Hand-over after the visit to an outfitter of visitor farms. He supplies children's ride-on pedal tractors and sets up each farm's yard and track. He now wants a small hand-cranked tipping trailer to go with them, so that children can haul sand, bark and wood and tip it out. There is no charging point on the tracks. He takes about five a year, each for one farm.

What he needs:
- Payload 20 kg, at least 18 litres. Tips to 40 degrees and stays wherever the crank is left.
- With the load spread, no more than 15 N at the hand, and full tip within two minutes.
- Top edge no higher than 500 mm when level, so that a child can load it.
- Ready to tow: at most 1 m long and 550 mm wide, 70 mm clear underneath. At most 15 kg empty.
- The tractor has a fixed drawbar eye: 6 mm plate, 14 mm hole, upper face 170 mm above the ground. With a spread load it may carry 50 N downwards at most.
- Hitching and emptying without tools.
- It must also stand, be loaded and be tipped unhitched on a level yard without falling over backwards, even with the load slid to the rear.
- As the body comes down, the crank must not be able to crush a finger, up to 25 mm thick, between the body's edge and whatever lies under it.
- Grass and gravel at walking pace, showers, wet sand. Stored under a roof.

Price: 1,400 euros each at most, and he won't pay for tooling.

Our side: a general prototype and small-series workshop with welding, machining, sheet-metal, woodworking, laser and printing equipment. Casting, moulding, plating and powder coating come from suppliers nearby, and stockists deliver standard parts within days.

# The design

The load is 20 kg, or 196 N, in a box of 18 litres or more. I take 568 by 364 mm inside and 97 mm deep, which is 20 litres. I have to expect the load spread, heaped at the front wall, and slid onto the floor's rear edge at full tip. The last one decides most of the layout.

**Where the axle goes**

The width limit is 550 mm. Two tyres of about 79 mm and 10 mm of running room each side would leave 372 mm for a body between the wheels. That is the bare box, with no room for ribs, rim or latches, and 3 mm walls need their ribs. So the body goes over the wheels, 32 mm above the tyres: a 25 mm finger must fit between, and bought tyres vary by some millimetres. With 260 mm tyres its top edge is at 441 mm, still low enough for a child.

I measure y forward from the frame's rear edge. The tip axis is at y 61, the axle at y 260 and the hitch at y 793. The level bed's middle is at y 245, nearly over the axle, so the tractor's eye carries about 10 N empty and 5 N with a spread load.

Unhitched, that balance doesn't hold. At 40 degrees the floor's rear edge is at y -40. With 12 kg of trailer centred near y 291, the whole centres at (12 × 291 - 20 × 40) / 32 = y 84, far behind the axle. Moving the axle back to y 190 would not save it either. I keep the axle and add a folding leg under the tail, with its sole at about y 35 to 55. The moment about the axle is 196 × 0.30 - 118 × 0.03 = 55 N m, and over 0.21 m that gives 260 N. I design the leg for 270 N. Its shank is about 20 by 15 mm and the load may sit 14.5 mm off its middle: 0.9 + 5.2 = 6 MPa, easy for a PETG print laid on its side, which yields at about 45 MPa. A spring plunger locks it folded or down. It hangs 5 mm short of the ground so that it can swing.

Hitched, the same load lifts the nose with 55 / 0.533 = 103 N, so the hitch must hold both ways. One M12 rod, 420 mm long, serves as parking leg and drop pin. Parked, the nose stands on an R-clip through it. For towing it is drawn up and dropped through the eye, where it stays 84 mm higher, with one clip above the nose block and one below the eye. A separate prop stand and hitch pin would be one more thing to buy and to lose.

**A lift in 92 mm of height**

Between deck and floor there are 92 mm. An upright screw jack at the front wall, 468 mm ahead of the tip axis, needs 468 × sin 40 = 301 mm of stroke. From the 70 mm ground line to the floor's underside there are only 271 mm. Nearer the axis a jack would fit, but the crank would then need bevel gears.

A level screw pulling a slider suits the space. A single strut from slider to body starts at 21 degrees. Payload and body need about 200 N upwards, 198 mm ahead of the axis, so the screw would pull 200 / tan 21.2 = 515 N, and the pivot posts would take the same force sideways. Two pairs of links in an inverted V halve that to 258 N, and the horizontal forces close inside one printed anchor. Each 130 mm link carries 140 N at lift-off and, by estimate, up to 190 N at full tip with the load spread or slid back, where the links stand at 81 degrees. At 12 by 3 mm in mild steel it buckles at about 3.2 kN.

The screw is M10 by 1.5. With friction of 0.2 it needs 258 N × 4.5 mm × 0.29 = 0.34 N m, or 6 N on a 60 mm crank. A load heaped hard against the front wall raises that to about 13 N. The thread's lead angle is 3 degrees, far below its friction angle, so it holds without a brake. The slider travels 201 mm: 134 turns, or 80 s at 100 rpm. A coarse trapezoidal screw would be quicker, but it costs more and holds less surely. Here the price decides for M10, with a brass nut, and for one bent rod as both screw and crank. A sealed 6000 ball bearing takes the pull, and a brass bush carries the front. The crank turns in a window through the frame, behind the hitch, which keeps the trailer short.

The knee of the links carries a brass roller in a slotted rail, 37 mm under the floor; at 17 mm the links would pass upright before full tip. The slot is closed below, because a load on the rear edge would throw the body over: 196 × 0.101 = 20 N m, which the roller, 126 mm along the floor from the axis, holds with about 160 N. Near level the slot opens into a pocket 5 mm deep, enough for the slider's 2 mm past level, and the screw can't pull the body nearer than 34 mm to the tyres. A nut on a sleeve stops the slider at full tip, and two thin nuts locked together stop it 2 mm past level. A full hand on the crank, 100 N, then stays between nut and stop. I estimate 2.2 kN there, to be tested.

**Frame, body and wheels without tooling**

A welded tube frame would need a jig, paint and a bracket for every fitting. At five a year and no tooling money, I laser-cut 3 mm birch plywood with finger joints that locate themselves. The frame is a box 71 mm high. Printed PETG cores between its skins carry posts, screw and nose, and they stand on dowels while the glue sets. Moulded or cast fittings are ruled out by their tools. Where the load is high, a print is laid to suit it: the pivot posts on their sides, because they bend, and the axle blocks with their layers pressed together by the studs. Where machine screws thread into prints, brass inserts take them.

The body has six ribs a side, a top rim, and two webs and a cross member under the floor. Floor screws are countersunk so that the load slides out. Level, the body rests on two ball posts. The tailgate hangs on four printed hinges, and two steel pins hold it shut.

The wheels are bought 4.10/3.50-4 hand-truck wheels, pneumatic for gravel, with 16 mm bearings. Each carries 157 N, 91 mm outside its axle block: 14.3 N m. An M10 rod alone would see about 270 MPa at its thread root, before any bump. A 5/8 inch steel tube with a 2.4 mm wall brings that to 48 MPa and fits the bearings; the rod inside only ties the two sides together.

There are no cables or hoses. Drains behind the bearing and at both ends of the slider's bed let sand and water out.

**Putting it together**

Walls, cores and spacers are glued to the bottom skin, then the deck goes on. The screw is fitted out on the bench with nuts, slider and bearing, and laid in through the deck's slot. Posts, tail leg, axle, wheels and hitch leg follow, then links and rail, the body, and the gate. For service the body unscrews from pivots and rail, and after the rear links, guide strips, bush cap and two block screws the lead screw lifts out whole.

**Against the brief**

- Payload 20 kg: to be tested. The load paths above are sized for it, but the glued body isn't calculated as a whole, and a load that sticks at the front wall up to full tip would take a knee pin of stainless steel 303 close to its yield. That pin, and those in slider and anchor, which carry the same link forces, are therefore turned from class 8.8 bolts, with over twice the yield strength. Volume: met, 20 litres.
- Tip 40 degrees and hold: met, except near level. There the pocket lets a load piled behind the tip axis lift the body's front. At 20 mm deep it would do so by 5 to 6 degrees; its 5 mm and the roller's play, 198 mm from the axis, leave about 1.5 degrees. That stays open: the outfitter must be asked whether it will do.
- Hand force: met by calculation, 6 N. Time: met, 80 s.
- Top edge: met, 441 mm; the latch handles reach 484.
- Towing size: met, about 887 by 461 mm, or 506 mm wide with the latch bars turned across. Clearance: met, 84 mm under the leg and 90 under the axle studs.
- Mass: met by estimate, 12 kg as modelled. The skirt, the second tail leg and the interlock may add 3 kg at most.
- Eye: met, with 20 mm of height for the 6 mm plate. Load on it: met, 5 to 10 N. Such a light nose is my trade-off for the axle's place.
- No tools: met, but the gate must be unlatched before tipping. With the load against it a pin may need some 67 N, too much for fingers on a knob, so each has a handle for the whole hand: an 80 mm bar with 27 mm of room under it. It has still to be tried with children.
- Unhitched: missed, as the trailer is safe only with the tail leg down. An interlock must let it fold only with the tractor's eye on the hitch rod, and free the eye only with it down; how that reaches from nose to tail is still open. The tail then settles by 1.3 degrees. The sole is narrow, so a load on the rear edge may lie only about 50 mm off centre, an estimate to be tested. The leg must become a pair, one near each side of the frame; folded, they have 38 mm between axle blocks and tyres, but their brackets must still find room beside the post feet. There is no parking brake, so two wheel chocks must be supplied with each trailer.
- Finger under the body's edge: met, with 32 mm left above the tyres and 43 mm above the deck. At 12 mm above the tyres, the weight of the body and of any load left in it would come down on the finger, some 200 N with a spread load. Anything thicker than these gaps still takes the weight or the screw's force, and a warning that the laser burns into the deck beside the crank says so. Its lettering isn't in the model and must be added to the deck's cutting file. Farther in, the need is missed: the links, the pivot blocks and the ball seats have closing gaps of their own. A folding skirt from frame to floor, inside the wheels, must keep hands out of these; its fixing has to be worked out.
- Grass, gravel, showers and wet sand: to be tested. The plywood gets two coats of exterior varnish: the chassis' inner faces before the deck goes on, with the glue faces left bare, and all the rest, edges too, once it is glued.
- Price: not costed. Material, bought parts and hours must be added up against the 1,400 euros before release. Bought wheels, the M10 screw, laser-cut joints and prints serve it. No tooling: met.

The model below has neither the skirt nor the pair of tail legs with their interlock, and I hold back its release for them and for the costing.

design.py (build123d, millimetres) builds the pieces and their assembly, and ends with product, the parts list, where each made piece names the folder of its shop programs. Its other words: bodies: what moves as one, the first standing still; joins: how the copies of a body hold; joints: a tree, each at 0 in the pose drawn; after: joints that move first; holds_by: the pair that keeps a setting, or hand, or load; loose: taken away before the rest moves; lifted: off the floor for this move; stops: copies that meet at the end of a range; loops: pins that close a linkage; couples: gears, screws, belts and cables; rolls: how it runs on the floor; order: each copy with the way it comes from, and how far; show: about six seconds of the product at work; comes_out: pulls right out; along: threaded on before the wire is fixed; bends: pressed aside as the other moves; carries: the load of its use; yearly: how many are made in a year; spec: the ratings, loads, sizes and flows of such a product; tools: tool points with their payload. Part 1 of 3:

FILE: design.py
"""Single-axle tipping trailer of laser-cut plywood, raised by a hand crank.

x points to the trailer's right, y forward from the chassis' rear edge, z up from the floor.
"""
from math import asin, cos, degrees, radians, sin, tan

from build123d import *


SIDES = (-1, 1)  # left, right

# ---- plywood and fits
PLY = 3  # set to the measured sheet: slots and fingers follow it
PLAY = 0.2  # of a tab in its slot
PRINT_PLAY = 0.4  # of a print in the deck and a nut in a print
RUN = 0.3  # between printed faces that slide
LEAD, EDGE = 0.5, 0.3  # lead-in chamfers, large and small
SLIP_BORE = 10.2  # over 10 mm rod
CLEAR = {3: 3.4, 3.5: 3.9, 4: 4.5, 6: 6.4, 8: 8.5, 10: 10.5}  # through holes by screw size
PILOT_D, PILOT_DEPTH = 2.8, 16  # for 3.5 mm tapping screws
SUNK_D = {3: 6.8, 3.5: 7.1, 4: 9.1}  # countersinks for ISO 10642 and for wood screws
INSERT_SEAT, INSERT_LENGTH, INSERT_ROOM = {3: 4, 4: 5.6, 8: 9.6}, {3: 6, 4: 8.1, 8: 12.7}, 5  # heat-set inserts: their makers' holes, and the room under them
INSERT_KNURL = {4: 6.3, 8: 10.1}  # before it melts into the seat's wall
DOWEL_D, DOWEL_L = 6, 16  # ISO 2338
HEXAGON = {3: (5.5, 2.4, 4), 4: (7, 3.2, 5), 6: (10, 5.2, 7), 8: (13, 6.8, 9.5), 10: (16, 8.4, 11.4), 12: (18, 10.8, 14.4)}  # flats, nut, locknut
WASHER = {4: (4.3, 9, 0.8), 6: (6.4, 12, 1.6), 8: (8.4, 16, 1.6), 10: (10.5, 20, 2)}  # ISO 7089
WIDE_WASHER = (10.5, 30, 2.5)  # DIN 9021 M10
THIN_NUT_H = 5  # ISO 4035 M10

# ---- chassis
DECK_Z, CHASSIS_H, CHASSIS_L = 249, 71, 742
BOTTOM_Z, CORE_H = DECK_Z - CHASSIS_H, CHASSIS_H - 2 * PLY
CORE_Z, CORE_TOP = BOTTOM_Z + PLY, DECK_Z - PLY
REAR_HALF, REAR_END, REAR_FINGERS = 126, 455, 11
FRONT_HALF, FRONT_START, FRONT_FINGERS = 146, 508, 7
WINDOW_HALF, WINDOW_START, WINDOW_END, WINDOW_FINGERS = 106, 525, 701, 7
NOSE_PANEL_END, NOSE_FINGERS = 128, 7
BULKHEAD_Y, BULKHEAD_FINGERS, BULKHEAD_TABS = 101, 7, 5
SLOT_HALF, SLOT_START = 30, 50
CORE_HALF, SPINE_HALF, MID_CORE_Y = 69, 48, 428
PEG_D = 20
REAR_PEGS = [(x, y) for x in (-SPINE_HALF, SPINE_HALF) for y in (22, 74)]
MID_PEGS = [(x, y) for x in (-SPINE_HALF, SPINE_HALF) for y in (448, 500)]
NOSE_PEGS = [(x, 721) for x in (-30, 30)]
FLUTE_X, FLUTE_W = (28, 33, 38, 43), 1.2

# ---- nose and leg
NOSE_HALF, NOSE_L, NOSE_R = 24, 74, 12
NOSE_BOLT_Z = (197, 230)
LEG_Y, LEG_D, LEG_L, LEG_BORE, LEG_RECESS_D, LEG_RECESS = 793, 12, 420, 12.3, 22, 24
LEG_BUSH_D, NECK_D, NECK_H = 16, 20, 8
NECK_Z, LEG_BUSH_TOP = BOTTOM_Z - NECK_H, CORE_TOP - LEG_RECESS
R_CLIP_WIRE, R_CLIP_HOLE, R_CLIP_PITCH, R_CLIP_TIP, R_CLIP_DRAW = 2.5, 3, 6, 15, 45
EYE_ROOM = 20  # under the neck, for the tractor's eye to pitch and roll on the leg
# Parked, the neck stands on the upper R-clip, and the lower one is only stowed. For towing both are drawn, the leg is raised and dropped
# through the tractor's eye, and one clip goes in over the nose block, the other under the eye
STAND_HOLE_Z = NECK_Z - R_CLIP_WIRE + R_CLIP_HOLE / 2
TOW_HOLE_Z = STAND_HOLE_Z - R_CLIP_PITCH
LEG_LIFT = CORE_TOP + R_CLIP_WIRE - R_CLIP_HOLE / 2 - TOW_HOLE_Z
LEG_HOLE_Z = (STAND_HOLE_Z - EYE_ROOM - LEG_LIFT, TOW_HOLE_Z, STAND_HOLE_Z)

# ---- posts
POST_X, POST_W, POST_Z, BALL_D = 93, 20, 306, 38
PIVOT_Y, BALL_Y = 61, 487
FOOT_W, FOOT_L, FOOT_T = 26, 62, 12
WING_HALF, SEAT_Z = 15, CORE_Z + 10  # each post stands in a wing of its core
POSTS = [(x, y) for y in (PIVOT_Y, BALL_Y) for x in (-POST_X, POST_X)]

# ---- running gear
TYRE_R, CROWN_R, CROWN_ARC, SHOULDER_R, SIDEWALL_R, SIDEWALL_ARC = 130, 46, 35, 37, 48, 38
TREAD_DEPTH, TREAD_PITCHES, TREAD_BLOCK_L, TREAD_STAGGER, TYRE_WALL, TUBE_WALL = 2.5, 32, 21, 5, 6.5, 1
AXLE_Y, AXLE_D, AXLE_L, WHEEL_X, WHEEL_CLOCK = 260, 10, 438, 191, 55
STUD_X, STUD_PITCH, STUD_TOP, STUD_L = 82, 100, 275, 185
STUDS = [(x, AXLE_Y + y) for x in (-STUD_X, STUD_X) for y in (-STUD_PITCH / 2, STUD_PITCH / 2)]
BLOCK_Z, BLOCK_WAIST_Z, BLOCK_W, BLOCK_FLARE = 115, 143, 36, 20
SPACER_D, SPIGOT_D = 40, 16
RIM_T, BEAD_R, RIM_R, BEAD_HALF = 1.2, 51, 61, 26
RIM_BOLT_R, RIM_BOLTS = 33, 4
VALVE_D, VALVE_L, VALVE_Z, VALVE_LEAN, VALVE_CLOCK = 8, 26, 10, 55, 135
HUB_IN, HUB_OUT, HUB_D = -38, 12, 39  # from the wheel's middle plane
WHEEL_BORE, WHEEL_RACE_D, WHEEL_BEARING_D, WHEEL_BEARING_W = 16, 22, 35, 11  # flanged hand-truck bearing 16 x 35 x 11
# A 5/8 x 0.095 inch tube runs from each wheel through its axle block and takes the bending; the M10 rod only ties the two together
SLEEVE_D, SLEEVE_WALL = 15.875, 2.4
SLEEVE_IN, SLEEVE_OUT = STUD_X - BLOCK_W / 2 - LEAD - WHEEL_X, HUB_OUT + RUN  # longer than block and hub, so that the nuts load neither
SET_COLLAR_D, SET_COLLAR_L, SET_SCREW_D, SET_SCREW_L = 28, 12, 6, 8  # DIN 705 A16, at each block and each hub

# ---- rear steady: it lies folded under the chassis, and is let down to load or tip the unhitched trailer
STEADY_Y, STEADY_Z, STEADY_W, STEADY_SWING, STEADY_PIN_L = 64, 183, 20, 90, 45
STEADY_GAP = 5  # under its sole, so that it swings clear of the ground on loaded tyres too
STEADY_L = STEADY_Z - STEADY_GAP
STEADY_HEEL, STEADY_KNEE, STEADY_SOLE = 18, 22, 33  # its back, behind the pivot when it is down
STEADY_RELIEF, STEADY_ANKLE, STEADY_TOE = 10, 24, 10  # its front falls away from the anchor's drain
LOCK_R, LOCK_DIP, STEADY_EYE_R = 28, 26, 8  # the plunger's place from the pivot, and the wall round each hole
QUADRANT_R, QUADRANT_HALF, QUADRANT_TOP = LOCK_R + STEADY_EYE_R, STEADY_W / 2 + 1, 217  # with its room in the rear core
LOCK_EYES = [(LOCK_R * cos(radians(a - LOCK_DIP)), LOCK_R * sin(radians(a - LOCK_DIP))) for a in (0, STEADY_SWING)]
LOCK_AT = (STEADY_Y + LOCK_EYES[0][0], STEADY_Z + LOCK_EYES[0][1])
PLUNGER_D, PLUNGER_PITCH, PLUNGER_THREAD, PLUNGER_AF, PLUNGER_COLLAR = 8, 1.25, 13, 10, 6  # indexing plunger M8
PLUNGER_PIN_D, PLUNGER_DRAW, PLUNGER_HEAD, PLUNGER_RING_D, PLUNGER_WIRE = 5, 5, 7, 22, 1.5
FORK_HALF, FORK_START = STEADY_W / 2 + RUN, STEADY_Y - STEADY_EYE_R - 1
CHEEK_OUT, CHEEK_START, CHEEK_END, CHEEK_Z, CHEEK_TOP = FORK_HALF + PLUNGER_THREAD, 47, BULKHEAD_Y - PLY - RUN, 162.5, 192
FLANGE_HALF, FLANGE_START, FLANGE_END, FLANGE_T = 39, 39, 77, 7
FLANGE_Z = BOTTOM_Z - FLANGE_T
STEADY_SCREWS = [(k * 31, y) for y in (47, 69) for k in SIDES]

# ---- body: x across, y forward from its rear edge, z up from the lower edge of its walls
TIP = 20
TIP_MAX = 40
BODY_HALF, BODY_L, BODY_H, FLOOR_Z = 185, 571, 149, 49
INSIDE_HALF, INSIDE_L, WALL_H = BODY_HALF - PLY, BODY_L - PLY, BODY_H - PLY
PIVOT_ON_BODY = (100, 14)
RIB_W, RIB_FOOT, RIB_KNEE, RIB_PITCH, RIBS, RIB_FINGERS, RIB_TAB = 20, 6, 42, 110, 6, 5, 8
RIM_HALF = BODY_HALF + RIB_W
TOP_FINGERS, FLOOR_FINGERS, END_FINGERS, CORNER_FINGERS = 11, 13, 9, 7
WEB_X, WEB_Z, WEB_TAIL_Z, WEB_TAPER, WEB_FINGERS, WEB_END_FINGERS = 17, 22, 36, 60, 9, 3
CROSS_Y, CROSS_FINGERS = 177, 5
BRACKET_START, BRACKET_END, BRACKET_W, BRACKET_Z, BRACKET_ARM, BRACKET_POST = 130, 186, 26, 10, 14, 15
BRACKET_SCREW_Y, BRACKET_SCREW_Z = (140, 164), 17
FITTING_W, FITTING_SCREW_X = 58, 21  # pivot blocks and ball sockets
PIVOT_BLOCK_L, PIVOT_BLOCK_Z, PIVOT_NUT_DEPTH = 36, -4, 7
SOCKET_L, SOCKET_Z, SOCKET_MOUTH = 48, 3, 44
SOCKET_Y = PIVOT_ON_BODY[0] + BALL_Y - PIVOT_Y

# ---- tailgate
GATE_Z, GATE_TOP, GATE_OPEN = 48, 147, 188
HINGE_X, HINGE_AT = (-160, -74, 74, 160), (-5, 43)
HINGE_W, BARREL_D, HINGE_BORE, LEAF_T, LEAF_R = 40, 10, 4.3, 3, 6
GATE_LEAF_L, GATE_SCREW, FLOOR_LEAF_L, FLOOR_SCREW, LEAF_PITCH = 21, 14, 27, 19, 12
LATCH_Z, LATCH_H, LATCH_START, LATCH_END, LATCH_T, LATCH_REACH, LATCH_SCREW_X = 111, 20, 160, 221, 8, 16, (169, 179)
KEEP_H, KEEP_SCREW_Y = 21, 11
LATCH_PIN_AT, LATCH_PIN_D, LATCH_PIN_L, LATCH_STEM_D, LATCH_STEM_H, LATCH_BAR_L, LATCH_BAR_W = (213, 8), 6, 65, 14, 30, 80, 16
LATCH_PIN_SEAT, LATCH_EYE_D = 15, 7  # the pin's depth in its handle, and the arm's eye, which takes up the plywood's scatter
LATCH_DRAW = LATCH_PIN_L - LATCH_PIN_SEAT

# ---- lift: a slider on a lead screw folds two pairs of links, whose knee runs in a rail under the floor
SCREW_Z, SCREW_START, SCREW_D, SCREW_LEAD, SCREW_THREAD = 240, 88, 10, 1.5, 360
CRANK_Y, CRANK_THROW, CRANK_BEND, CRANK_R, CRANK_END, CRANK_THREAD, CRANK_CLOCK = 602, 60, 75, 15, 678, 15, 8
GRIP_Y, GRIP_L, GRIP_D, GRIP_ROOT_D, GRIP_END_D = 635, 30, 23, 17, 21
COLLAR_L, COLLAR_D = 5, 14
LINK_L, LINK_W, LINK_T, LINK_BORE = 130, 12, 3, 5.2
LINK_PIN_D, LINK_Z, ANCHOR_Y = 5, 257, 138
RAIL_HALF, RAIL_START, RAIL_END, RAIL_TAIL_Z, RAIL_Z = 6.5, 198, 336, 0, -10
RAIL_SLOT_Z, RAIL_SLOT, RAIL_SCREW_Y = 12, (220, 302), (205, 218, 316, 329)
POCKET_Y, POCKET_DEPTH = (286, 296), 5  # where the slot's lower side starts to fall and ends, and how far
REAR_LINK_X = RAIL_HALF + RUN
FRONT_LINK_X = REAR_LINK_X + LINK_T + PLAY
ROLLER_D, ROLLER_L = 10, 13.2
CLIP_GROOVE_D, CLIP_GROOVE_W, CLIP_T, CLIP_D, PIN_TAIL = 3.2, 0.65, 0.6, 7, 1.8  # DIN 6799
LINK_PIN_GRIP = FRONT_LINK_X + LINK_T + PLAY
ANCHOR_START, ANCHOR_FACE, ANCHOR_END = BULKHEAD_Y + PLY + RUN, 146, 188
ANCHOR_HALF, ANCHOR_TOP, LUG_R = 22, 258, 7.5
ANCHOR_PIN_GRIP = ANCHOR_HALF + RUN
THRUST_D, THRUST_RACE_D, THRUST_W, THRUST_SHOULDER_D = 26, 15.1, 8, 21  # bearing 6000-2RS
KEEPER_HALF, KEEPER_T, KEEPER_TOP, KEEPER_SCREW_X = 26, 10, 265, 20
HOUSING_L, HOUSING_Z = 16, 204  # the bearing block
HOUSING_SCREWS = [(k * KEEPER_SCREW_X, ANCHOR_START + HOUSING_L / 2) for k in SIDES]  # from under the chassis
TROUGH_HALF, TROUGH_Z, RECESS_Z = 26.3, 222, 220
SLIDER_BACK, SLIDER_FRONT, SLIDER_TOP, SLIDER_RIDGE_Z, SLIDER_LEAD = 17, 46, DECK_Z - 0.5, 254, 2
STOP_ROOM, STOP_SLEEVE_D = 14, 15
OVERRUN = 2  # the slider's idle run after the body has landed on its balls; anything from 0.5 to 3.5 will do
DRAIN_L = 10  # sand and water fall out behind the bearing and at both ends of the slider's bed
DRAIN_Y = {"Rear core": FLANGE_START - DRAIN_L - 1, "Anchor": ANCHOR_FACE, "Mid core": MID_CORE_Y + STOP_ROOM - DRAIN_L}
DOWELS = {  # each core block stands on two in the bottom skin
    "Rear core": [(k * SPINE_HALF, 48) for k in SIDES], "Anchor": [(k * 38, ANCHOR_Y) for k in SIDES], "Guide channel": [(0, 208), (0, 408)],
    "Mid core": [(k * SPINE_HALF, 474) for k in SIDES], "Nose core": NOSE_PEGS}
LIFT_NUT_AF, LIFT_NUT_L, LIFT_NUT_Y = 17, 16, 20
STRIP_IN, STRIP_Y, STRIP_L, STRIP_T, STRIP_SCREW_X, STRIP_PITCH = 17, 277, 232, 5, 38, 99
STRIP_SCREW_Y = [STRIP_Y + k * STRIP_PITCH for k in (-1, 0, 1)]
CAP_Y, CAP_L, CAP_T, CAP_SCREW_X, SHAFT_GROOVE = 470, 20, 5, 17, 12
BUSH_D, BUSH_L = 14, 16


def link_angle(tip):
    """Slope of the links when the body is tipped by this angle."""
    t = radians(tip)
    rise = RAIL_SLOT_Z - PIVOT_ON_BODY[1] + (ANCHOR_Y - PIVOT_Y) * sin(t) + (POST_Z - LINK_Z) * cos(t)
    return tip + degrees(asin(rise / LINK_L))


def slider_y(tip):
    return ANCHOR_Y + 2 * LINK_L * cos(radians(link_angle(tip)))


LINK_ANGLE, SLIDER_Y = link_angle(TIP), slider_y(TIP)
KNEE = ((ANCHOR_Y + SLIDER_Y) / 2, LINK_Z + LINK_L * sin(radians(LINK_ANGLE)))
# The thrust nut, clamped on its sleeve, stops the slider at full tip; two thin nuts, locked together on the bench, stop it past level.
# A hand's full force on the crank then stays between lift nut and stop, and reaches neither bearing nor body
REAR_STOP_Y, FRONT_STOP_Y = slider_y(TIP_MAX) - SLIDER_BACK, slider_y(0) + SLIDER_FRONT + OVERRUN
STOP_SLEEVE_L = round(REAR_STOP_Y - HEXAGON[SCREW_D][1] - ANCHOR_START - THRUST_W, 1)
CRANK_ARM = CRANK_THROW / sin(radians(CRANK_BEND))
CRANK_ELBOW_Y = CRANK_Y + CRANK_ARM * cos(radians(CRANK_BEND))
UP = (Align.CENTER, Align.CENTER, Align.MIN)
DOWN = (Align.CENTER, Align.CENTER, Align.MAX)
ODD, EVEN = 1, 0


# ================================================================ features that many pieces share
def patch(x0, x1, y0, y1, mode=Mode.ADD):
    """A rectangle between these limits, in the open sketch."""
    with Locations(((x0 + x1) / 2, (y0 + y1) / 2)):
        Rectangle(abs(x1 - x0), abs(y1 - y0), mode=mode)


def block(x0, x1, y0, y1, z0, z1, mode=Mode.ADD):
    """A box between these limits, in the open part."""
    with Locations(((x0 + x1) / 2, (y0 + y1) / 2, (z0 + z1) / 2)):
        Box(abs(x1 - x0), abs(y1 - y0), abs(z1 - z0), mode=mode)


def cut_fingers(way, start, end, count, which, at, depth=PLY, play=PLAY / 2):
    """Divides a joint along X or Y into fingers and cuts away the odd or the even ones, about the line at."""
    pitch = (end - start) / count
    for k in range(which, count, 2):
        run, across = (start + k * pitch - play, start + (k + 1) * pitch + play), (at - depth / 2, at + depth / 2)
        patch(*(run + across if way == "X" else across + run), mode=Mode.SUBTRACT)


def cut_slots(way, start, end, count, which, at):
    cut_fingers(way, start, end, count, which, at, depth=PLY + PLAY)


def cut_tabs(way, start, end, count, which, at):
    """Leaves the odd or the even fingers standing as tabs."""
    cut_fingers(way, start, end, count, 1 - which, at, play=0)


def holes(places, d):
    with Locations(*places):
        Circle(d / 2, mode=Mode.SUBTRACT)


def facing(point, way):
    """A place whose z axis points this way."""
    return Plane(origin=point, z_dir=way).location


def bore(places, d, depth, lead=LEAD):
    """Holes with a lead-in, from each place down its z axis."""
    with Locations(*places):
        Cylinder(d / 2, depth, align=DOWN, mode=Mode.SUBTRACT)
        if lead:
            Cone(d / 2, d / 2 + lead, lead, align=DOWN, mode=Mode.SUBTRACT)


def insert_seats(places, size):
    """Seats for heat-set inserts, with room for the screw's tip below."""
    bore(places, INSERT_SEAT[size], INSERT_LENGTH[size] + INSERT_ROOM, EDGE)


def pegs(places):
    """Pegs that locate a core block in the deck."""
    with Locations(*[(x, y, CORE_TOP) for x, y in places]):
        Cylinder(PEG_D / 2, PLY - LEAD, align=UP)
    with Locations(*[(x, y, DECK_Z - LEAD) for x, y in places]):
        Cone(PEG_D / 2, PEG_D / 2 - LEAD, LEAD, align=UP)


def dowel_holes(places):
    """For the dowels that locate a core block on the bottom skin."""
    bore([facing((x, y, CORE_Z), (0, 0, -1)) for x, y in places], DOWEL_D + PLAY, DOWEL_L - PLY + 2 * LEAD)


def drain(y):
    block(-TROUGH_HALF, TROUGH_HALF, y, y + DRAIN_L, CORE_Z, TROUGH_Z, Mode.SUBTRACT)


def post_wings(y):
    """Two wings with a socket each carry the posts' load into the core and both skins."""
    block(-POST_X, POST_X, y, y + WING_HALF, CORE_Z, CORE_TOP)
    with Locations(*[(k * POST_X, y, CORE_Z) for k in SIDES]):
        Box(2 * WING_HALF, 2 * WING_HALF, CORE_H, align=UP)
    with Locations(*[(k * POST_X, y, SEAT_Z) for k in SIDES]):
        Box(POST_W + PRINT_PLAY, POST_W + PRINT_PLAY, CORE_H, align=UP, mode=Mode.SUBTRACT)
    bore([facing((k * POST_X, y, CORE_Z), (0, 0, -1)) for k in SIDES], CLEAR[8], SEAT_Z - CORE_Z)


def countersunk(places, size, depth):
    with Locations(*places):
        CounterSinkHole(CLEAR[size] / 2, SUNK_D[size] / 2, depth, 90)


def u_groove(width, y0, y1, top):
    """A round-bottomed groove along the lead screw, open to the top."""
    with Locations((0, (y0 + y1) / 2, SCREW_Z)):
        Cylinder(width / 2, y1 - y0, rotation=(90, 0, 0), mode=Mode.SUBTRACT)
    block(-width / 2, width / 2, y0, y1, SCREW_Z, top, Mode.SUBTRACT)


def ring(inside, outside, length, edge=0):
    with BuildPart() as p:
        Cylinder(outside / 2, length, align=UP)
        Cylinder(inside / 2, length, align=UP, mode=Mode.SUBTRACT)
        if edge:
            chamfer(p.edges().filter_by(GeomType.CIRCLE), edge)
    return p.part


# ================================================================ chassis, plywood
def skin():
    """What deck and bottom share: outline, finger joints and crank window."""
    with BuildSketch() as s:
        side = [(REAR_HALF, 0), (REAR_HALF, REAR_END), (FRONT_HALF, FRONT_START), (FRONT_HALF, CHASSIS_L)]
        Polygon(*side, *[(-x, y) for x, y in reversed(side)], align=None)
        patch(-WINDOW_HALF, WINDOW_HALF, WINDOW_START, WINDOW_END, Mode.SUBTRACT)
        for k in SIDES:
            cut_fingers("Y", 0, REAR_END, REAR_FINGERS, EVEN, k * REAR_HALF, 2 * PLY)
            cut_fingers("Y", FRONT_START, CHASSIS_L, FRONT_FINGERS, EVEN, k * FRONT_HALF, 2 * PLY)
            cut_fingers("Y", WINDOW_START, WINDOW_END, WINDOW_FINGERS, EVEN, k * WINDOW_HALF, 2 * PLY)
            cut_fingers("X", *sorted((k * SPINE_HALF, k * NOSE_PANEL_END)), NOSE_FINGERS, EVEN, CHASSIS_L, 2 * PLY)
    return s.sketch


def make_deck():
    with BuildPart() as p:
        with BuildSketch():
            add(skin())
            patch(-SLOT_HALF, SLOT_HALF, SLOT_START, WINDOW_START, Mode.SUBTRACT)
            holes(REAR_PEGS + MID_PEGS + NOSE_PEGS, PEG_D + PRINT_PLAY)
            holes(STUDS, CLEAR[10])
            holes([(k * STRIP_SCREW_X, y) for k in SIDES for y in STRIP_SCREW_Y], CLEAR[3.5])
            with Locations(*POSTS):
                Rectangle(POST_W + PRINT_PLAY, POST_W + PRINT_PLAY, mode=Mode.SUBTRACT)
        extrude(amount=PLY)
    return p.part


def make_bottom_skin():
    with BuildPart() as p:
        with BuildSketch():
            add(skin())
            holes(POSTS, CLEAR[8])
            holes(STUDS, SPIGOT_D + PRINT_PLAY)
            holes(HOUSING_SCREWS + STEADY_SCREWS, CLEAR[4])
            patch(-CHEEK_OUT - PLAY, CHEEK_OUT + PLAY, CHEEK_START - PLAY, CHEEK_END + PLAY, Mode.SUBTRACT)  # for the steady's bracket and quadrant
            patch(-QUADRANT_HALF, QUADRANT_HALF, FORK_START, BULKHEAD_Y, Mode.SUBTRACT)
            holes([place for pair in DOWELS.values() for place in pair], DOWEL_D + PLAY)
            for y in DRAIN_Y.values():
                patch(-TROUGH_HALF, TROUGH_HALF, y, y + DRAIN_L, Mode.SUBTRACT)
            cut_slots("X", -REAR_HALF, REAR_HALF, BULKHEAD_TABS, ODD, BULKHEAD_Y + PLY / 2)
        extrude(amount=PLY)
    return p.part


def chassis_wall(length, fingers):
    """A wall as high as the chassis, with fingers for deck and bottom."""
    with BuildSketch() as s:
        patch(0, length, 0, CHASSIS_H)
        for z in (PLY / 2, CHASSIS_H - PLY / 2):
            cut_tabs("X", 0, length, fingers, EVEN, z)
    return s.sketch


def make_rear_side():
    with BuildPart() as p:
        with BuildSketch():
            add(chassis_wall(REAR_END, REAR_FINGERS))
            cut_slots("Y", 0, CHASSIS_H, BULKHEAD_FINGERS, ODD, BULKHEAD_Y + PLY / 2)
        extrude(amount=PLY)
    return p.part


def make_front_side():
    with BuildPart() as p:
        extrude(chassis_wall(CHASSIS_L - FRONT_START, FRONT_FINGERS), amount=PLY)
    return p.part


def make_window_wall():
    with BuildPart() as p:
        extrude(chassis_wall(WINDOW_END - WINDOW_START, WINDOW_FINGERS), amount=PLY)
    return p.part


def make_nose_panel():
    with BuildPart() as p:
        extrude(chassis_wall(NOSE_PANEL_END - SPINE_HALF, NOSE_FINGERS), amount=PLY)
    return p.part


def make_bulkhead():
    with BuildPart() as p:
        with BuildSketch():
            patch(-REAR_HALF, REAR_HALF, 0, CHASSIS_H - PLY)
            cut_tabs("X", -REAR_HALF, REAR_HALF, BULKHEAD_TABS, ODD, PLY / 2)
            for k in SIDES:
                cut_tabs("Y", 0, CHASSIS_H, BULKHEAD_FINGERS, ODD, k * (REAR_HALF - PLY / 2))
            patch(-SLOT_HALF, SLOT_HALF, RECESS_Z - BOTTOM_Z, CHASSIS_H, Mode.SUBTRACT)  # room for the bearing keeper
        extrude(amount=PLY)
    return p.part


# ================================================================ chassis, printed
def make_rear_core():
    """Carries the pivot posts, and the steady's bracket under them."""
    half = CHEEK_OUT + PLAY
    with BuildPart() as p:
        block(-CORE_HALF, CORE_HALF, 0, BULKHEAD_Y - RUN, CORE_Z, CORE_TOP)
        chamfer(p.edges().filter_by(Axis.Z), LEAD)
        post_wings(PIVOT_Y)
        block(-SLOT_HALF, SLOT_HALF, DRAIN_Y["Rear core"], BULKHEAD_Y, RECESS_Z, CORE_TOP, Mode.SUBTRACT)
        drain(DRAIN_Y["Rear core"])
        with BuildSketch(Plane.XZ.offset(PLAY - CHEEK_START)):  # the bracket's pocket, with a roof that prints unsupported
            Polygon((half, CORE_Z), (half, CHEEK_TOP), (0, CHEEK_TOP + half), (-half, CHEEK_TOP), (-half, CORE_Z), align=None)
        extrude(amount=CHEEK_START - PLAY - BULKHEAD_Y, mode=Mode.SUBTRACT)
        block(-QUADRANT_HALF, QUADRANT_HALF, FORK_START, CHEEK_END, CORE_Z, QUADRANT_TOP, Mode.SUBTRACT)
        insert_seats([facing((*place, CORE_Z), (0, 0, -1)) for place in STEADY_SCREWS], 4)
        pegs(REAR_PEGS)
        dowel_holes(DOWELS["Rear core"])
    return p.part


def make_mid_core():
    """Carries the ball posts and the crank's bush."""
    with BuildPart() as p:
        block(-CORE_HALF, CORE_HALF, MID_CORE_Y, WINDOW_START, CORE_Z, CORE_TOP)
        chamfer(p.edges().filter_by(Axis.Z), LEAD)
        post_wings(BALL_Y)
        u_groove(SHAFT_GROOVE, MID_CORE_Y, WINDOW_START, CORE_TOP)
        block(-TROUGH_HALF, TROUGH_HALF, MID_CORE_Y, MID_CORE_Y + STOP_ROOM, TROUGH_Z, CORE_TOP, Mode.SUBTRACT)
        drain(DRAIN_Y["Mid core"])
        u_groove(BUSH_D + RUN, CAP_Y - BUSH_L / 2 - PLAY, CAP_Y + BUSH_L / 2 + PLAY, CORE_TOP)
        insert_seats([(k * CAP_SCREW_X, CAP_Y, CORE_TOP) for k in SIDES], 3)
        pegs(MID_PEGS)
        dowel_holes(DOWELS["Mid core"])
    return p.part


def make_nose_core():
    with BuildPart() as p:
        block(-SPINE_HALF, SPINE_HALF, WINDOW_END, CHASSIS_L, CORE_Z, CORE_TOP)
        with Locations(*[(k * x, CHASSIS_L, CORE_Z) for k in SIDES for x in FLUTE_X]):
            Box(FLUTE_W, FLUTE_W, CORE_H, align=UP, mode=Mode.SUBTRACT)
        bore([facing((0, WINDOW_END, z), (0, -1, 0)) for z in NOSE_BOLT_Z], CLEAR[8], CHASSIS_L - WINDOW_END)
        pegs(NOSE_PEGS)
        dowel_holes(DOWELS["Nose core"])
    return p.part


def make_nose_block():
    """Swivels on the leg, which is also the hitch pin."""
    with BuildPart() as p:
        with BuildSketch(Plane.XY.offset(BOTTOM_Z)) as plan:
            patch(-NOSE_HALF, NOSE_HALF, CHASSIS_L, CHASSIS_L + NOSE_L)
            fillet(plan.vertices().group_by(Axis.Y)[-1], NOSE_R)
        extrude(amount=CORE_TOP - BOTTOM_Z)
        chamfer(p.edges().group_by(Axis.Z)[-1], LEAD)
        bore([(0, LEG_Y, CORE_TOP)], LEG_RECESS_D, LEG_RECESS)
        bore([facing((0, LEG_Y, BOTTOM_Z), (0, 0, -1))], LEG_BUSH_D + PLAY, CHASSIS_H)
        insert_seats([facing((0, CHASSIS_L, z), (0, -1, 0)) for z in NOSE_BOLT_Z], 8)
    return p.part


def make_leg_bush():
    """Keeps the leg's thread off the print; its neck bears on the R-clip or on the tractor's eye."""
    with BuildPart() as p:
        Cylinder(NECK_D / 2, NECK_H, align=UP)
        Cylinder(LEG_BUSH_D / 2, LEG_BUSH_TOP - NECK_Z, align=UP)
        Hole(LEG_BORE / 2)
        rims = p.edges().filter_by(GeomType.CIRCLE).group_by(Axis.Z)
        chamfer(rims[0] + rims[-1], LEAD)
    return p.part


def make_leg():
    """M12 all along, with three cross holes for the R-clips."""
    with BuildPart() as p:
        Cylinder(LEG_D / 2, LEG_L, align=UP)
        chamfer(p.edges().filter_by(GeomType.CIRCLE), 1)
        with Locations(*[facing((0, 0, z), (1, 0, 0)) for z in LEG_HOLE_Z]):
            Hole(R_CLIP_HOLE / 2, LEG_D)
    return p.part


def post_stem(top):
    """The square stem stands in its core's socket and is bolted from below."""
    block(-POST_W / 2, POST_W / 2, -POST_W / 2, POST_W / 2, SEAT_Z, top)
    insert_seats([facing((0, 0, SEAT_Z), (0, 0, -1))], 8)


def make_ball_post():
    with BuildPart() as p:
        post_stem(POST_Z)
        chamfer(p.edges().filter_by(Axis.Z).filter_by(lambda e: e.length > CORE_H), 1)
        with Locations((0, 0, POST_Z)):
            Sphere(BALL_D / 2)
    return p.part


def make_pivot_post():
    with BuildPart() as p:
        post_stem(POST_Z)
        with Locations((0, 0, POST_Z)):
            Cylinder(POST_W / 2, POST_W, rotation=(0, 90, 0))
        bore([facing((k * POST_W / 2, 0, POST_Z), (k, 0, 0)) for k in SIDES], CLEAR[6], POST_W / 2)
    return p.part


def make_post_foot():
    with BuildPart() as p:
        with BuildSketch():
            RectangleRounded(FOOT_W, FOOT_L, 2)
        extrude(amount=FOOT_T)
        bore([(0, 0, FOOT_T)], CLEAR[8], FOOT_T)
    return p.part


def make_crush_spacer():
    """Its spigot, on top here, sits in the bottom skin."""
    with BuildPart() as p:
        Cylinder(SPACER_D / 2, CORE_H, align=UP)
        Cylinder(SPIGOT_D / 2, CORE_H + PLY - LEAD, align=UP)
        Hole(CLEAR[10] / 2)
        rims = p.edges().filter_by(GeomType.CIRCLE).group_by(Axis.Z)
        chamfer(rims[0] + rims[-1], LEAD)
    return p.part


def make_axle_block():
    with BuildPart() as p:
        with BuildSketch(Plane.XY.offset(BLOCK_Z)):
            SlotCenterToCenter(STUD_PITCH, BLOCK_W, rotation=90)
        extrude(amount=BLOCK_WAIST_Z - BLOCK_Z)
        with BuildSketch(Plane(origin=(0, 0, BOTTOM_Z), x_dir=(1, 0, 0), z_dir=(0, 0, -1))):
            SlotCenterToCenter(STUD_PITCH, BLOCK_W + 2 * (BOTTOM_Z - BLOCK_WAIST_Z) * tan(radians(BLOCK_FLARE)), rotation=90)
        extrude(amount=BOTTOM_Z - BLOCK_WAIST_Z, taper=BLOCK_FLARE)
        chamfer(p.edges().group_by(Axis.Z)[-1], 1)
        bore([facing((0, k * STUD_PITCH / 2, BLOCK_Z), (0, 0, -1)) for k in SIDES], CLEAR[10], BOTTOM_Z - BLOCK_Z)
        bore([facing((k * BLOCK_W / 2, 0, TYRE_R), (k, 0, 0)) for k in SIDES], WHEEL_BORE + PLAY / 2, BLOCK_W / 2)
    return p.part


def make_wheel_sleeve():
    return ring(SLEEVE_D - 2 * SLEEVE_WALL, SLEEVE_D, SLEEVE_OUT - SLEEVE_IN)


# ================================================================ rear steady
def make_rear_steady():
    """Folded, about its pivot. The plunger locks its quadrant folded and down; the heel stops it on the bracket, and the toe on the bottom skin."""
    heel, toe = STEADY_Z - FLANGE_Z + PLAY, BOTTOM_Z - LEAD - STEADY_Z
    root = (QUADRANT_R - 1, toe - 1)
    with BuildPart() as p:
        with BuildSketch(Plane.YZ) as side:
            Polygon((0, 0), (0, -STEADY_EYE_R), (heel, -STEADY_EYE_R), (heel, -STEADY_HEEL), (QUADRANT_R, -STEADY_KNEE), (STEADY_L, -STEADY_SOLE), (STEADY_L, toe),
                    (STEADY_L - STEADY_TOE, toe), (STEADY_L - STEADY_ANKLE, toe - STEADY_RELIEF), root, align=None)
            fillet(side.vertices().sort_by(Axis.X)[-4:], 4)
            with BuildLine():
                rim = CenterArc((0, 0), QUADRANT_R, -LOCK_DIP, STEADY_SWING)
                Polyline(rim @ 1, (0, 0), rim @ 0)
            make_face()
            SlotCenterPoint(Vector(LOCK_EYES[1]) / 2, LOCK_EYES[1], 2 * STEADY_EYE_R)
            fillet(side.vertices().sort_by_distance(root)[0], 2)
        extrude(amount=STEADY_W / 2, both=True)
        chamfer(p.faces().filter_by(Axis.X).edges(), LEAD)
        bore([facing((k * STEADY_W / 2, 0, 0), (k, 0, 0)) for k in SIDES], DOWEL_D + PLAY, STEADY_W / 2)
        bore([facing((-STEADY_W / 2, *eye), (-1, 0, 0)) for eye in LOCK_EYES], PLUNGER_PIN_D + RUN, STEADY_W, EDGE)
    return p.part


def make_steady_bracket():
    """A fork that plugs into the rear core; the pocket's walls keep the steady's pin in."""
    with BuildPart() as p:
        with BuildSketch(Plane.YZ) as cheek:
            Polygon((CHEEK_START, CHEEK_TOP), (CHEEK_START, FLANGE_Z), (FLANGE_END, FLANGE_Z), (FLANGE_END + FLANGE_Z - CHEEK_Z, CHEEK_Z), (CHEEK_END, CHEEK_Z), (CHEEK_END, CHEEK_TOP), align=None)
            fillet(cheek.vertices().group_by(Axis.Y)[0].sort_by(Axis.X)[0], 6)
        extrude(amount=CHEEK_OUT, both=True)
        with BuildSketch(Plane.XY.offset(FLANGE_Z)) as plan:
            patch(-FLANGE_HALF, FLANGE_HALF, FLANGE_START, FLANGE_END)
            fillet(plan.vertices(), 4)
        extrude(amount=FLANGE_T)
        block(-FORK_HALF, FORK_HALF, FORK_START, CHEEK_END, CHEEK_Z, CHEEK_TOP, Mode.SUBTRACT)
        chamfer(p.edges().group_by(Axis.Z)[-1], 1)
        bore([facing((k * CHEEK_OUT, STEADY_Y, STEADY_Z), (k, 0, 0)) for k in SIDES], CLEAR[DOWEL_D], CHEEK_OUT)
        bore([facing((-CHEEK_OUT, *LOCK_AT), (-1, 0, 0))], INSERT_SEAT[PLUNGER_D], CHEEK_OUT, EDGE)
        countersunk([facing((*place, FLANGE_Z), (0, 0, -1)) for place in STEADY_SCREWS], 4, FLANGE_T)
    return p.part


# ================================================================ lift
def make_anchor():
    """Holds the rear links and the bearing block, so that their forces cancel in it. It is open above the lead screw, which lifts out."""
    wall = ANCHOR_START + HOUSING_L
    with BuildPart() as p:
        block(-SPINE_HALF, SPINE_HALF, ANCHOR_START, ANCHOR_END - RUN, CORE_Z, CORE_TOP)
        block(-TROUGH_HALF, TROUGH_HALF, ANCHOR_FACE, ANCHOR_END, TROUGH_Z, CORE_TOP, Mode.SUBTRACT)  # the end of the slider's bed
        block(-KEEPER_HALF - RUN, KEEPER_HALF + RUN, ANCHOR_START, wall, HOUSING_Z, CORE_TOP, Mode.SUBTRACT)
        block(-ANCHOR_HALF, ANCHOR_HALF, wall, ANCHOR_FACE, CORE_TOP, ANCHOR_TOP)
        with BuildSketch(Plane.YZ) as lug:
            patch(2 * ANCHOR_Y - ANCHOR_FACE, ANCHOR_FACE, CORE_TOP, LINK_Z + LUG_R)
            fillet(lug.vertices().group_by(Axis.Y)[-1], 4)
        extrude(amount=ANCHOR_HALF, both=True)
        u_groove(2 * (REAR_LINK_X + LINK_T + RUN), wall, ANCHOR_FACE, LINK_Z + LUG_R)
        bore([facing((k * ANCHOR_HALF, ANCHOR_Y, LINK_Z), (k, 0, 0)) for k in SIDES], LINK_PIN_D + RUN, ANCHOR_HALF, EDGE)
        bore([(*place, HOUSING_Z) for place in HOUSING_SCREWS], CLEAR[4], HOUSING_Z - CORE_Z, EDGE)
        insert_seats([(k * STRIP_SCREW_X, STRIP_SCREW_Y[0], CORE_TOP) for k in SIDES], 3)
        drain(DRAIN_Y["Anchor"])
        dowel_holes(DOWELS["Anchor"])
    return p.part


def make_bearing_block():
    """Drops in between bulkhead and anchor, and comes out with the lead screw."""
    with BuildPart() as p:
        with BuildSketch(Plane.XZ.offset(-ANCHOR_START)):
            side = [(KEEPER_HALF - 1, HOUSING_Z), (KEEPER_HALF, HOUSING_Z + 1), (KEEPER_HALF, CORE_TOP), (ANCHOR_HALF, DECK_Z), (ANCHOR_HALF, ANCHOR_TOP)]
            Polygon(*side, *[(-x, z) for x, z in reversed(side)], align=None)
        extrude(amount=-HOUSING_L)
        seat = [facing((0, ANCHOR_START, SCREW_Z), (0, -1, 0))]
        bore(seat, THRUST_D, THRUST_W)
        bore(seat, THRUST_SHOULDER_D, HOUSING_L, 0)
        insert_seats([facing((k * KEEPER_SCREW_X, ANCHOR_START, SCREW_Z), (0, -1, 0)) for k in SIDES], 4)
        insert_seats([facing((*place, HOUSING_Z), (0, 0, -1)) for place in HOUSING_SCREWS], 4)
    return p.part


def make_bearing_keeper():
    with BuildPart() as p:
        block(-KEEPER_HALF, KEEPER_HALF, ANCHOR_START - KEEPER_T, ANCHOR_START, TROUGH_Z, KEEPER_TOP)
        u_groove(THRUST_SHOULDER_D + 1, ANCHOR_START - KEEPER_T, ANCHOR_START, KEEPER_TOP)
        bore([facing((k * KEEPER_SCREW_X, ANCHOR_START - KEEPER_T, SCREW_Z), (0, -1, 0)) for k in SIDES], CLEAR[4], KEEPER_T, EDGE)
    return p.part


def make_stop_sleeve():
    """Clamped between the bearing's inner ring and the thrust nut, it sets the full tip."""
    return ring(SLIP_BORE, STOP_SLEEVE_D, STOP_SLEEVE_L, EDGE)


def make_guide_channel():
    """The slider's bed, built along x."""
    with BuildPart() as p:
        block(ANCHOR_END, MID_CORE_Y - RUN, -SPINE_HALF, SPINE_HALF, CORE_Z, CORE_TOP)
        fillet(p.edges().filter_by(Axis.Z), 3)
        block(ANCHOR_END, MID_CORE_Y, -TROUGH_HALF, TROUGH_HALF, TROUGH_Z, CORE_TOP, Mode.SUBTRACT)
        insert_seats([(y, k * STRIP_SCREW_X, CORE_TOP) for k in SIDES for y in STRIP_SCREW_Y[1:]], 3)
        dowel_holes([(y, x) for x, y in DOWELS["Guide channel"]])
    return p.part


def make_guide_strip():
    """Overhangs the channel and keeps the slider down; built along x, it serves on either side."""
    with BuildPart() as p:
        with BuildSketch() as plan:
            patch(-STRIP_L / 2, STRIP_L / 2, STRIP_IN, SPINE_HALF)
            fillet(plan.vertices(), 3)
        extrude(amount=STRIP_T)
        countersunk([(y - STRIP_Y, STRIP_SCREW_X, STRIP_T) for y in STRIP_SCREW_Y], 3, STRIP_T)
    return p.part


def make_bush_cap():
    with BuildPart() as p:
        block(RUN - SLOT_HALF, SLOT_HALF - RUN, -CAP_L / 2, CAP_L / 2, CORE_TOP, CORE_TOP + CAP_T)
        with Locations((0, 0, SCREW_Z)):
            Cylinder(BUSH_D / 2, CAP_L, rotation=(90, 0, 0), mode=Mode.SUBTRACT)
        countersunk([(k * CAP_SCREW_X, 0, CORE_TOP + CAP_T) for k in SIDES], 3, CAP_T)
    return p.part


def make_slider():
    """The origin lies under the pin of the front links."""
    half, lug, pocket = TROUGH_HALF - RUN, FRONT_LINK_X - RUN, (LIFT_NUT_AF + PRINT_PLAY) / 2
    with BuildPart() as p:
        block(-half, half, -SLIDER_BACK, SLIDER_FRONT, TROUGH_Z + PLAY / 2, SLIDER_TOP)
        chamfer(p.edges().filter_by(Axis.Z), SLIDER_LEAD)  # these lead it over the joints of its bed
        chamfer(p.edges().group_by(Axis.Z)[0], 1)
        with BuildSketch(Plane.YZ) as ridge:
            Polygon((-LINK_W, SCREW_Z), (SLIDER_FRONT, SCREW_Z), (SLIDER_FRONT, SLIDER_RIDGE_Z), (LUG_R, LINK_Z + LUG_R), (-LINK_W, LINK_Z + LUG_R), align=None)
            fillet(ridge.vertices().group_by(Axis.Y)[-1], 5)
        extrude(amount=lug, both=True)
        bore([facing((k * lug, 0, LINK_Z), (k, 0, 0)) for k in SIDES], LINK_PIN_D + RUN, lug, EDGE)
        bore([facing((0, SLIDER_FRONT, SCREW_Z), (0, 1, 0))], SCREW_D + 1, SLIDER_FRONT + SLIDER_BACK)
        with BuildSketch(Plane.XZ.offset(-LIFT_NUT_Y)):  # the nut's pocket, open below
            with Locations((0, SCREW_Z)):
                RegularPolygon(pocket, 6, major_radius=False, rotation=30)
            patch(-pocket, pocket, TROUGH_Z, SCREW_Z)
        extrude(amount=-LIFT_NUT_L - PRINT_PLAY, mode=Mode.SUBTRACT)
    return p.part


def make_lift_nut():
    with BuildPart() as p:
        with BuildSketch():
            RegularPolygon(LIFT_NUT_AF / 2, 6, major_radius=False)
            Circle(SCREW_D / 2, mode=Mode.SUBTRACT)  # M10
        extrude(amount=LIFT_NUT_L)
    return p.part

def make_crank_screw():
    """Lead screw and crank in one rod: M10 from its rear end, and M10 again for the grip's nut."""
    with BuildPart() as p:
        with BuildLine() as path:
            FilletPolyline((0, SCREW_START), (0, CRANK_Y), (CRANK_THROW, CRANK_ELBOW_Y), (CRANK_THROW, CRANK_END), radius=CRANK_R)
        with BuildSketch(Plane.XZ.offset(-SCREW_START)):
            Circle(SCREW_D / 2)
        sweep(path=path.wire())
        ends = p.faces().filter_by(GeomType.PLANE)
        chamfer([e for f in ends for e in f.edges()], LEAD)
    return p.part


def make_grip():
    with BuildPart() as p:
        with BuildSketch(Plane.XZ):
            with BuildLine():
                inside = (SCREW_D + 2 * PLAY) / 2
                Polyline((GRIP_ROOT_D / 2, 0), (inside, 0), (inside, GRIP_L), (GRIP_END_D / 2, GRIP_L))
                ThreePointArc((GRIP_END_D / 2, GRIP_L), (GRIP_D / 2, GRIP_L * 0.6), (GRIP_ROOT_D / 2, 0))
            make_face()
        revolve(axis=Axis.Z)
    return p.part


def make_grip_collar():
    """Glued on the crank, it keeps the grip off the bend."""
    with BuildPart() as p:
        Cone(COLLAR_D / 2, GRIP_ROOT_D / 2, COLLAR_L, align=UP)
        Hole(SLIP_BORE / 2)
        chamfer(p.edges().group_by(Axis.Z)[-1], LEAD)
    return p.part


def make_shaft_bush():
    return ring(SLIP_BORE, BUSH_D, BUSH_L, EDGE)


def make_link():
    with BuildPart() as p:
        with BuildSketch():
            with Locations((LINK_L / 2, 0)):
                SlotCenterToCenter(LINK_L, LINK_W)
            holes([(0, 0), (LINK_L, 0)], LINK_BORE)
        extrude(amount=LINK_T)
    return p.part


def clip_pin(grip):
    """A pin with a DIN 6799 groove beyond each end of its grip."""
    with BuildPart() as p:
        Cylinder(LINK_PIN_D / 2, 2 * (grip + PIN_TAIL))
        chamfer(p.edges().filter_by(GeomType.CIRCLE), EDGE)
        with BuildSketch(Plane.XZ):
            for k in SIDES:
                patch(CLIP_GROOVE_D / 2, LINK_PIN_D, k * grip, k * (grip + CLIP_GROOVE_W))
        revolve(axis=Axis.Z, mode=Mode.SUBTRACT)
    return p.part


def make_link_pin():
    return clip_pin(LINK_PIN_GRIP)


def make_anchor_pin():
    return clip_pin(ANCHOR_PIN_GRIP)


def make_roller():
    return ring(LINK_BORE, ROLLER_D, ROLLER_L, EDGE)


def make_lift_rail():
    """The roller is captive in its slot, so the body can't fall over backwards. Near level the slot opens into a pocket,
    just deep enough for the slider's idle run."""
    z, radius = RAIL_SLOT_Z - RUN / 2, (ROLLER_D + RUN) / 2
    with BuildPart() as p:
        with BuildSketch(Plane.YZ) as side:
            Polygon((RAIL_START, FLOOR_Z), (RAIL_START, RAIL_TAIL_Z), (POCKET_Y[0], RAIL_Z), (RAIL_END, RAIL_Z), (RAIL_END, FLOOR_Z), align=None)
            fillet(side.vertices().sort_by(Axis.Y)[:3], 5)
            with Locations((sum(RAIL_SLOT) / 2, z)):
                SlotCenterToCenter(RAIL_SLOT[1] - RAIL_SLOT[0], 2 * radius, mode=Mode.SUBTRACT)
        extrude(amount=RAIL_HALF, both=True)
        with BuildSketch(Plane.YZ):
            Polygon((POCKET_Y[0], z), (POCKET_Y[1], z - POCKET_DEPTH), (RAIL_SLOT[1], z - POCKET_DEPTH), (RAIL_SLOT[1], z), align=None)
            offset(amount=radius)
        extrude(amount=RAIL_HALF, both=True, mode=Mode.SUBTRACT)
        bore([(0, y, FLOOR_Z) for y in RAIL_SCREW_Y], PILOT_D, PILOT_DEPTH, EDGE)
    return p.part


# ================================================================ body, plywood
RIB_Y = [k * RIB_PITCH for k in range(RIBS)]
RIB_TAB_X = BODY_HALF + RIB_W / 2
KEEP_Z = WALL_H - KEEP_H / 2
FITTING_SCREWS = [(k * POST_X + x, y) for y in (PIVOT_ON_BODY[0], SOCKET_Y) for k in SIDES for x in (-FITTING_SCREW_X, FITTING_SCREW_X)]
RAIL_SCREWS = [(0, y) for y in RAIL_SCREW_Y]
LEAF_SCREW_X = [x + k * LEAF_PITCH / 2 for x in HINGE_X for k in SIDES]
FLOOR_HOLES = {3.5: FITTING_SCREWS + RAIL_SCREWS, 3: [(x, HINGE_AT[0] + FLOOR_SCREW) for x in LEAF_SCREW_X]}  # by screw size
LATCH_SCREWS = [(k * x, LATCH_Z) for k in SIDES for x in LATCH_SCREW_X]


def make_floor():
    """Every screw in it is countersunk, so that the load slides out."""
    with BuildPart() as p:
        with BuildSketch():
            patch(-BODY_HALF, BODY_HALF, 0, BODY_L)
            for k in SIDES:
                cut_tabs("Y", 0, BODY_L, FLOOR_FINGERS, ODD, k * (BODY_HALF - PLY / 2))
                cut_slots("Y", 0, INSIDE_L, WEB_FINGERS, ODD, k * WEB_X)
            cut_tabs("X", -INSIDE_HALF, INSIDE_HALF, END_FINGERS, ODD, BODY_L - PLY / 2)
            cut_slots("X", -INSIDE_HALF, INSIDE_HALF, CROSS_FINGERS, ODD, CROSS_Y + PLY / 2)
        extrude(amount=PLY)
        for size, places in FLOOR_HOLES.items():
            countersunk([(x, y, PLY) for x, y in places], size, PLY)
    return p.part


def make_side_wall():
    with BuildPart() as p:
        with BuildSketch():
            patch(0, BODY_L, 0, BODY_H)
            cut_tabs("X", 0, BODY_L, TOP_FINGERS, ODD, BODY_H - PLY / 2)
            cut_fingers("Y", 0, BODY_H, CORNER_FINGERS, ODD, BODY_L - PLY / 2)
            cut_slots("X", 0, BODY_L, FLOOR_FINGERS, ODD, FLOOR_Z + PLY / 2)
            for y in RIB_Y:
                cut_slots("Y", 0, WALL_H, RIB_FINGERS, EVEN, y + PLY / 2)
            holes([(y, BRACKET_SCREW_Z) for y in BRACKET_SCREW_Y] + [(KEEP_SCREW_Y, KEEP_Z)], CLEAR[3.5])
        extrude(amount=PLY)
    return p.part


def make_front_wall():
    with BuildPart() as p:
        with BuildSketch():
            patch(-BODY_HALF, BODY_HALF, 0, BODY_H)
            cut_tabs("X", -INSIDE_HALF, INSIDE_HALF, END_FINGERS, EVEN, BODY_H - PLY / 2)
            cut_slots("X", -INSIDE_HALF, INSIDE_HALF, END_FINGERS, ODD, FLOOR_Z + PLY / 2)
            for k in SIDES:
                cut_tabs("Y", 0, BODY_H, CORNER_FINGERS, ODD, k * (BODY_HALF - PLY / 2))
                cut_slots("Y", WEB_Z, FLOOR_Z, WEB_END_FINGERS, EVEN, k * WEB_X)
        extrude(amount=PLY)
    return p.part


def make_rib():
    with BuildPart() as p:
        with BuildSketch():
            Polygon((INSIDE_HALF, 0), (BODY_HALF + RIB_FOOT, 0), (RIM_HALF, RIB_KNEE), (RIM_HALF, WALL_H), (INSIDE_HALF, WALL_H), align=None)
            cut_tabs("Y", 0, WALL_H, RIB_FINGERS, EVEN, BODY_HALF - PLY / 2)
            patch(RIB_TAB_X - RIB_TAB / 2, RIB_TAB_X + RIB_TAB / 2, WALL_H, BODY_H)
        extrude(amount=PLY)
    return p.part


def make_top_rim():
    with BuildPart() as p:
        with BuildSketch():
            patch(-RIM_HALF, RIM_HALF, 0, BODY_L + RIB_W)
            patch(-INSIDE_HALF, INSIDE_HALF, 0, INSIDE_L, Mode.SUBTRACT)
            cut_fingers("X", -INSIDE_HALF, INSIDE_HALF, END_FINGERS, EVEN, BODY_L - PLY / 2)
            for k in SIDES:
                cut_fingers("Y", 0, BODY_L, TOP_FINGERS, ODD, k * (BODY_HALF - PLY / 2))
                with Locations(*[(k * RIB_TAB_X, y + PLY / 2) for y in RIB_Y]):
                    Rectangle(RIB_TAB + PLAY, PLY + PLAY, mode=Mode.SUBTRACT)
        extrude(amount=PLY)
    return p.part


def make_web():
    with BuildPart() as p:
        with BuildSketch():
            Polygon((0, WEB_TAIL_Z), (WEB_TAPER, WEB_Z), (BODY_L, WEB_Z), (BODY_L, FLOOR_Z), (0, FLOOR_Z), align=None)
            patch(0, INSIDE_L, FLOOR_Z, FLOOR_Z + PLY)
            cut_tabs("X", 0, INSIDE_L, WEB_FINGERS, ODD, FLOOR_Z + PLY / 2)
            cut_tabs("Y", WEB_Z, FLOOR_Z, WEB_END_FINGERS, EVEN, BODY_L - PLY / 2)
            patch(CROSS_Y - PLAY / 2, CROSS_Y + PLY + PLAY / 2, (WEB_Z + FLOOR_Z) / 2, FLOOR_Z + PLY, Mode.SUBTRACT)  # halved joint
        extrude(amount=PLY)
    return p.part


def make_cross_member():
    with BuildPart() as p:
        with BuildSketch():
            patch(-INSIDE_HALF, INSIDE_HALF, WEB_Z, FLOOR_Z + PLY)
            cut_tabs("X", -INSIDE_HALF, INSIDE_HALF, CROSS_FINGERS, ODD, FLOOR_Z + PLY / 2)
            with Locations(*[(k * WEB_X, WEB_Z) for k in SIDES]):
                Rectangle(PLY + PLAY, FLOOR_Z - WEB_Z, mode=Mode.SUBTRACT)
        extrude(amount=PLY)
    return p.part


def make_tailgate():
    with BuildPart() as p:
        with BuildSketch():
            patch(-RIM_HALF, RIM_HALF, GATE_Z, GATE_TOP)
            holes([(x, HINGE_AT[1] + GATE_SCREW) for x in LEAF_SCREW_X], CLEAR[3])
            holes(LATCH_SCREWS, CLEAR[3])
        extrude(amount=PLY)
    return p.part


# ================================================================ body, printed
def fitting_pilots():
    bore([(x, 0, FLOOR_Z) for x in (-FITTING_SCREW_X, FITTING_SCREW_X)], PILOT_D, PILOT_DEPTH, EDGE)


def make_pivot_block():
    """Straddles the pivot post; its slot opens to the rear as far as the body tips."""
    z, room = PIVOT_ON_BODY[1], POST_W / 2 + 2 * RUN
    with BuildPart() as p:
        block(-FITTING_W / 2, FITTING_W / 2, -PIVOT_BLOCK_L / 2, PIVOT_BLOCK_L / 2, PIVOT_BLOCK_Z, FLOOR_Z)
        chamfer(p.edges().filter_by(Axis.Z), 1)
        with BuildSketch(Plane.YZ):
            with Locations((0, z)):
                Circle(room)
                for angle in (0, -TIP_MAX):
                    Rectangle(2 * room, 2 * PIVOT_BLOCK_L, rotation=angle, align=(Align.CENTER, Align.MAX))
        extrude(amount=POST_W / 2 + RUN, both=True, mode=Mode.SUBTRACT)
        bore([facing((-FITTING_W / 2, 0, z), (-1, 0, 0))], CLEAR[6], FITTING_W)
        with BuildSketch(Plane.YZ.offset(FITTING_W / 2)):
            with Locations((0, z)):
                RegularPolygon((HEXAGON[6][0] + PRINT_PLAY) / 2, 6, major_radius=False)
        extrude(amount=-PIVOT_NUT_DEPTH, mode=Mode.SUBTRACT)
        fitting_pilots()
    return p.part


def make_ball_socket():
    """The lowered body rests on a ball post in it."""
    radius = BALL_D / 2 + RUN
    centre = PIVOT_ON_BODY[1] - RUN
    with BuildPart() as p:
        block(-FITTING_W / 2, FITTING_W / 2, -SOCKET_L / 2, SOCKET_L / 2, SOCKET_Z, FLOOR_Z)
        chamfer(p.edges().filter_by(Axis.Z), 1)
        with BuildSketch(Plane.XZ):
            with BuildLine():
                Polyline((0, centre + radius), (0, SOCKET_Z), (SOCKET_MOUTH / 2, SOCKET_Z), (radius, centre))
                CenterArc((0, centre), radius, 0, 90)
            make_face()
        revolve(axis=Axis.Z, mode=Mode.SUBTRACT)
        fitting_pilots()
    return p.part


def make_cross_bracket():
    """Seats the cross member's end on a side wall; it serves on either side."""
    with BuildPart() as p:
        with BuildSketch(Plane.YZ):
            patch(BRACKET_START, BRACKET_END, BRACKET_Z, BRACKET_Z + BRACKET_ARM)
            patch(BRACKET_END - BRACKET_POST, BRACKET_END, BRACKET_Z, FLOOR_Z)
            patch(CROSS_Y - PLAY / 2, CROSS_Y + PLY + PLAY / 2, WEB_Z, FLOOR_Z, Mode.SUBTRACT)
            holes([(y, BRACKET_SCREW_Z) for y in BRACKET_SCREW_Y], PILOT_D)
        extrude(amount=BRACKET_W / 2, both=True)
    return p.part


def knuckle(side):
    """Half of the hinge's barrel, along x."""
    with Locations((side * (HINGE_W + RUN) / 4, 0, 0)):
        Cylinder(BARREL_D / 2, (HINGE_W - RUN) / 2, rotation=(0, 90, 0))


def make_gate_leaf():
    face = -PLY - HINGE_AT[0]
    with BuildPart() as p:
        with BuildSketch(Plane.XZ.offset(-face)) as leaf:
            patch(-HINGE_W / 2, HINGE_W / 2, 0, GATE_LEAF_L)
            fillet(leaf.vertices().group_by(Axis.Y)[-1], LEAF_R)
            patch(-RUN / 2, HINGE_W / 2, 0, BARREL_D / 2 + LEAD, Mode.SUBTRACT)
            holes([(k * LEAF_PITCH / 2, GATE_SCREW) for k in SIDES], CLEAR[3])
        extrude(amount=LEAF_T)
        knuckle(-1)
        bore([facing((-HINGE_W / 2, 0, 0), (-1, 0, 0))], HINGE_BORE, HINGE_W, EDGE)
    return p.part
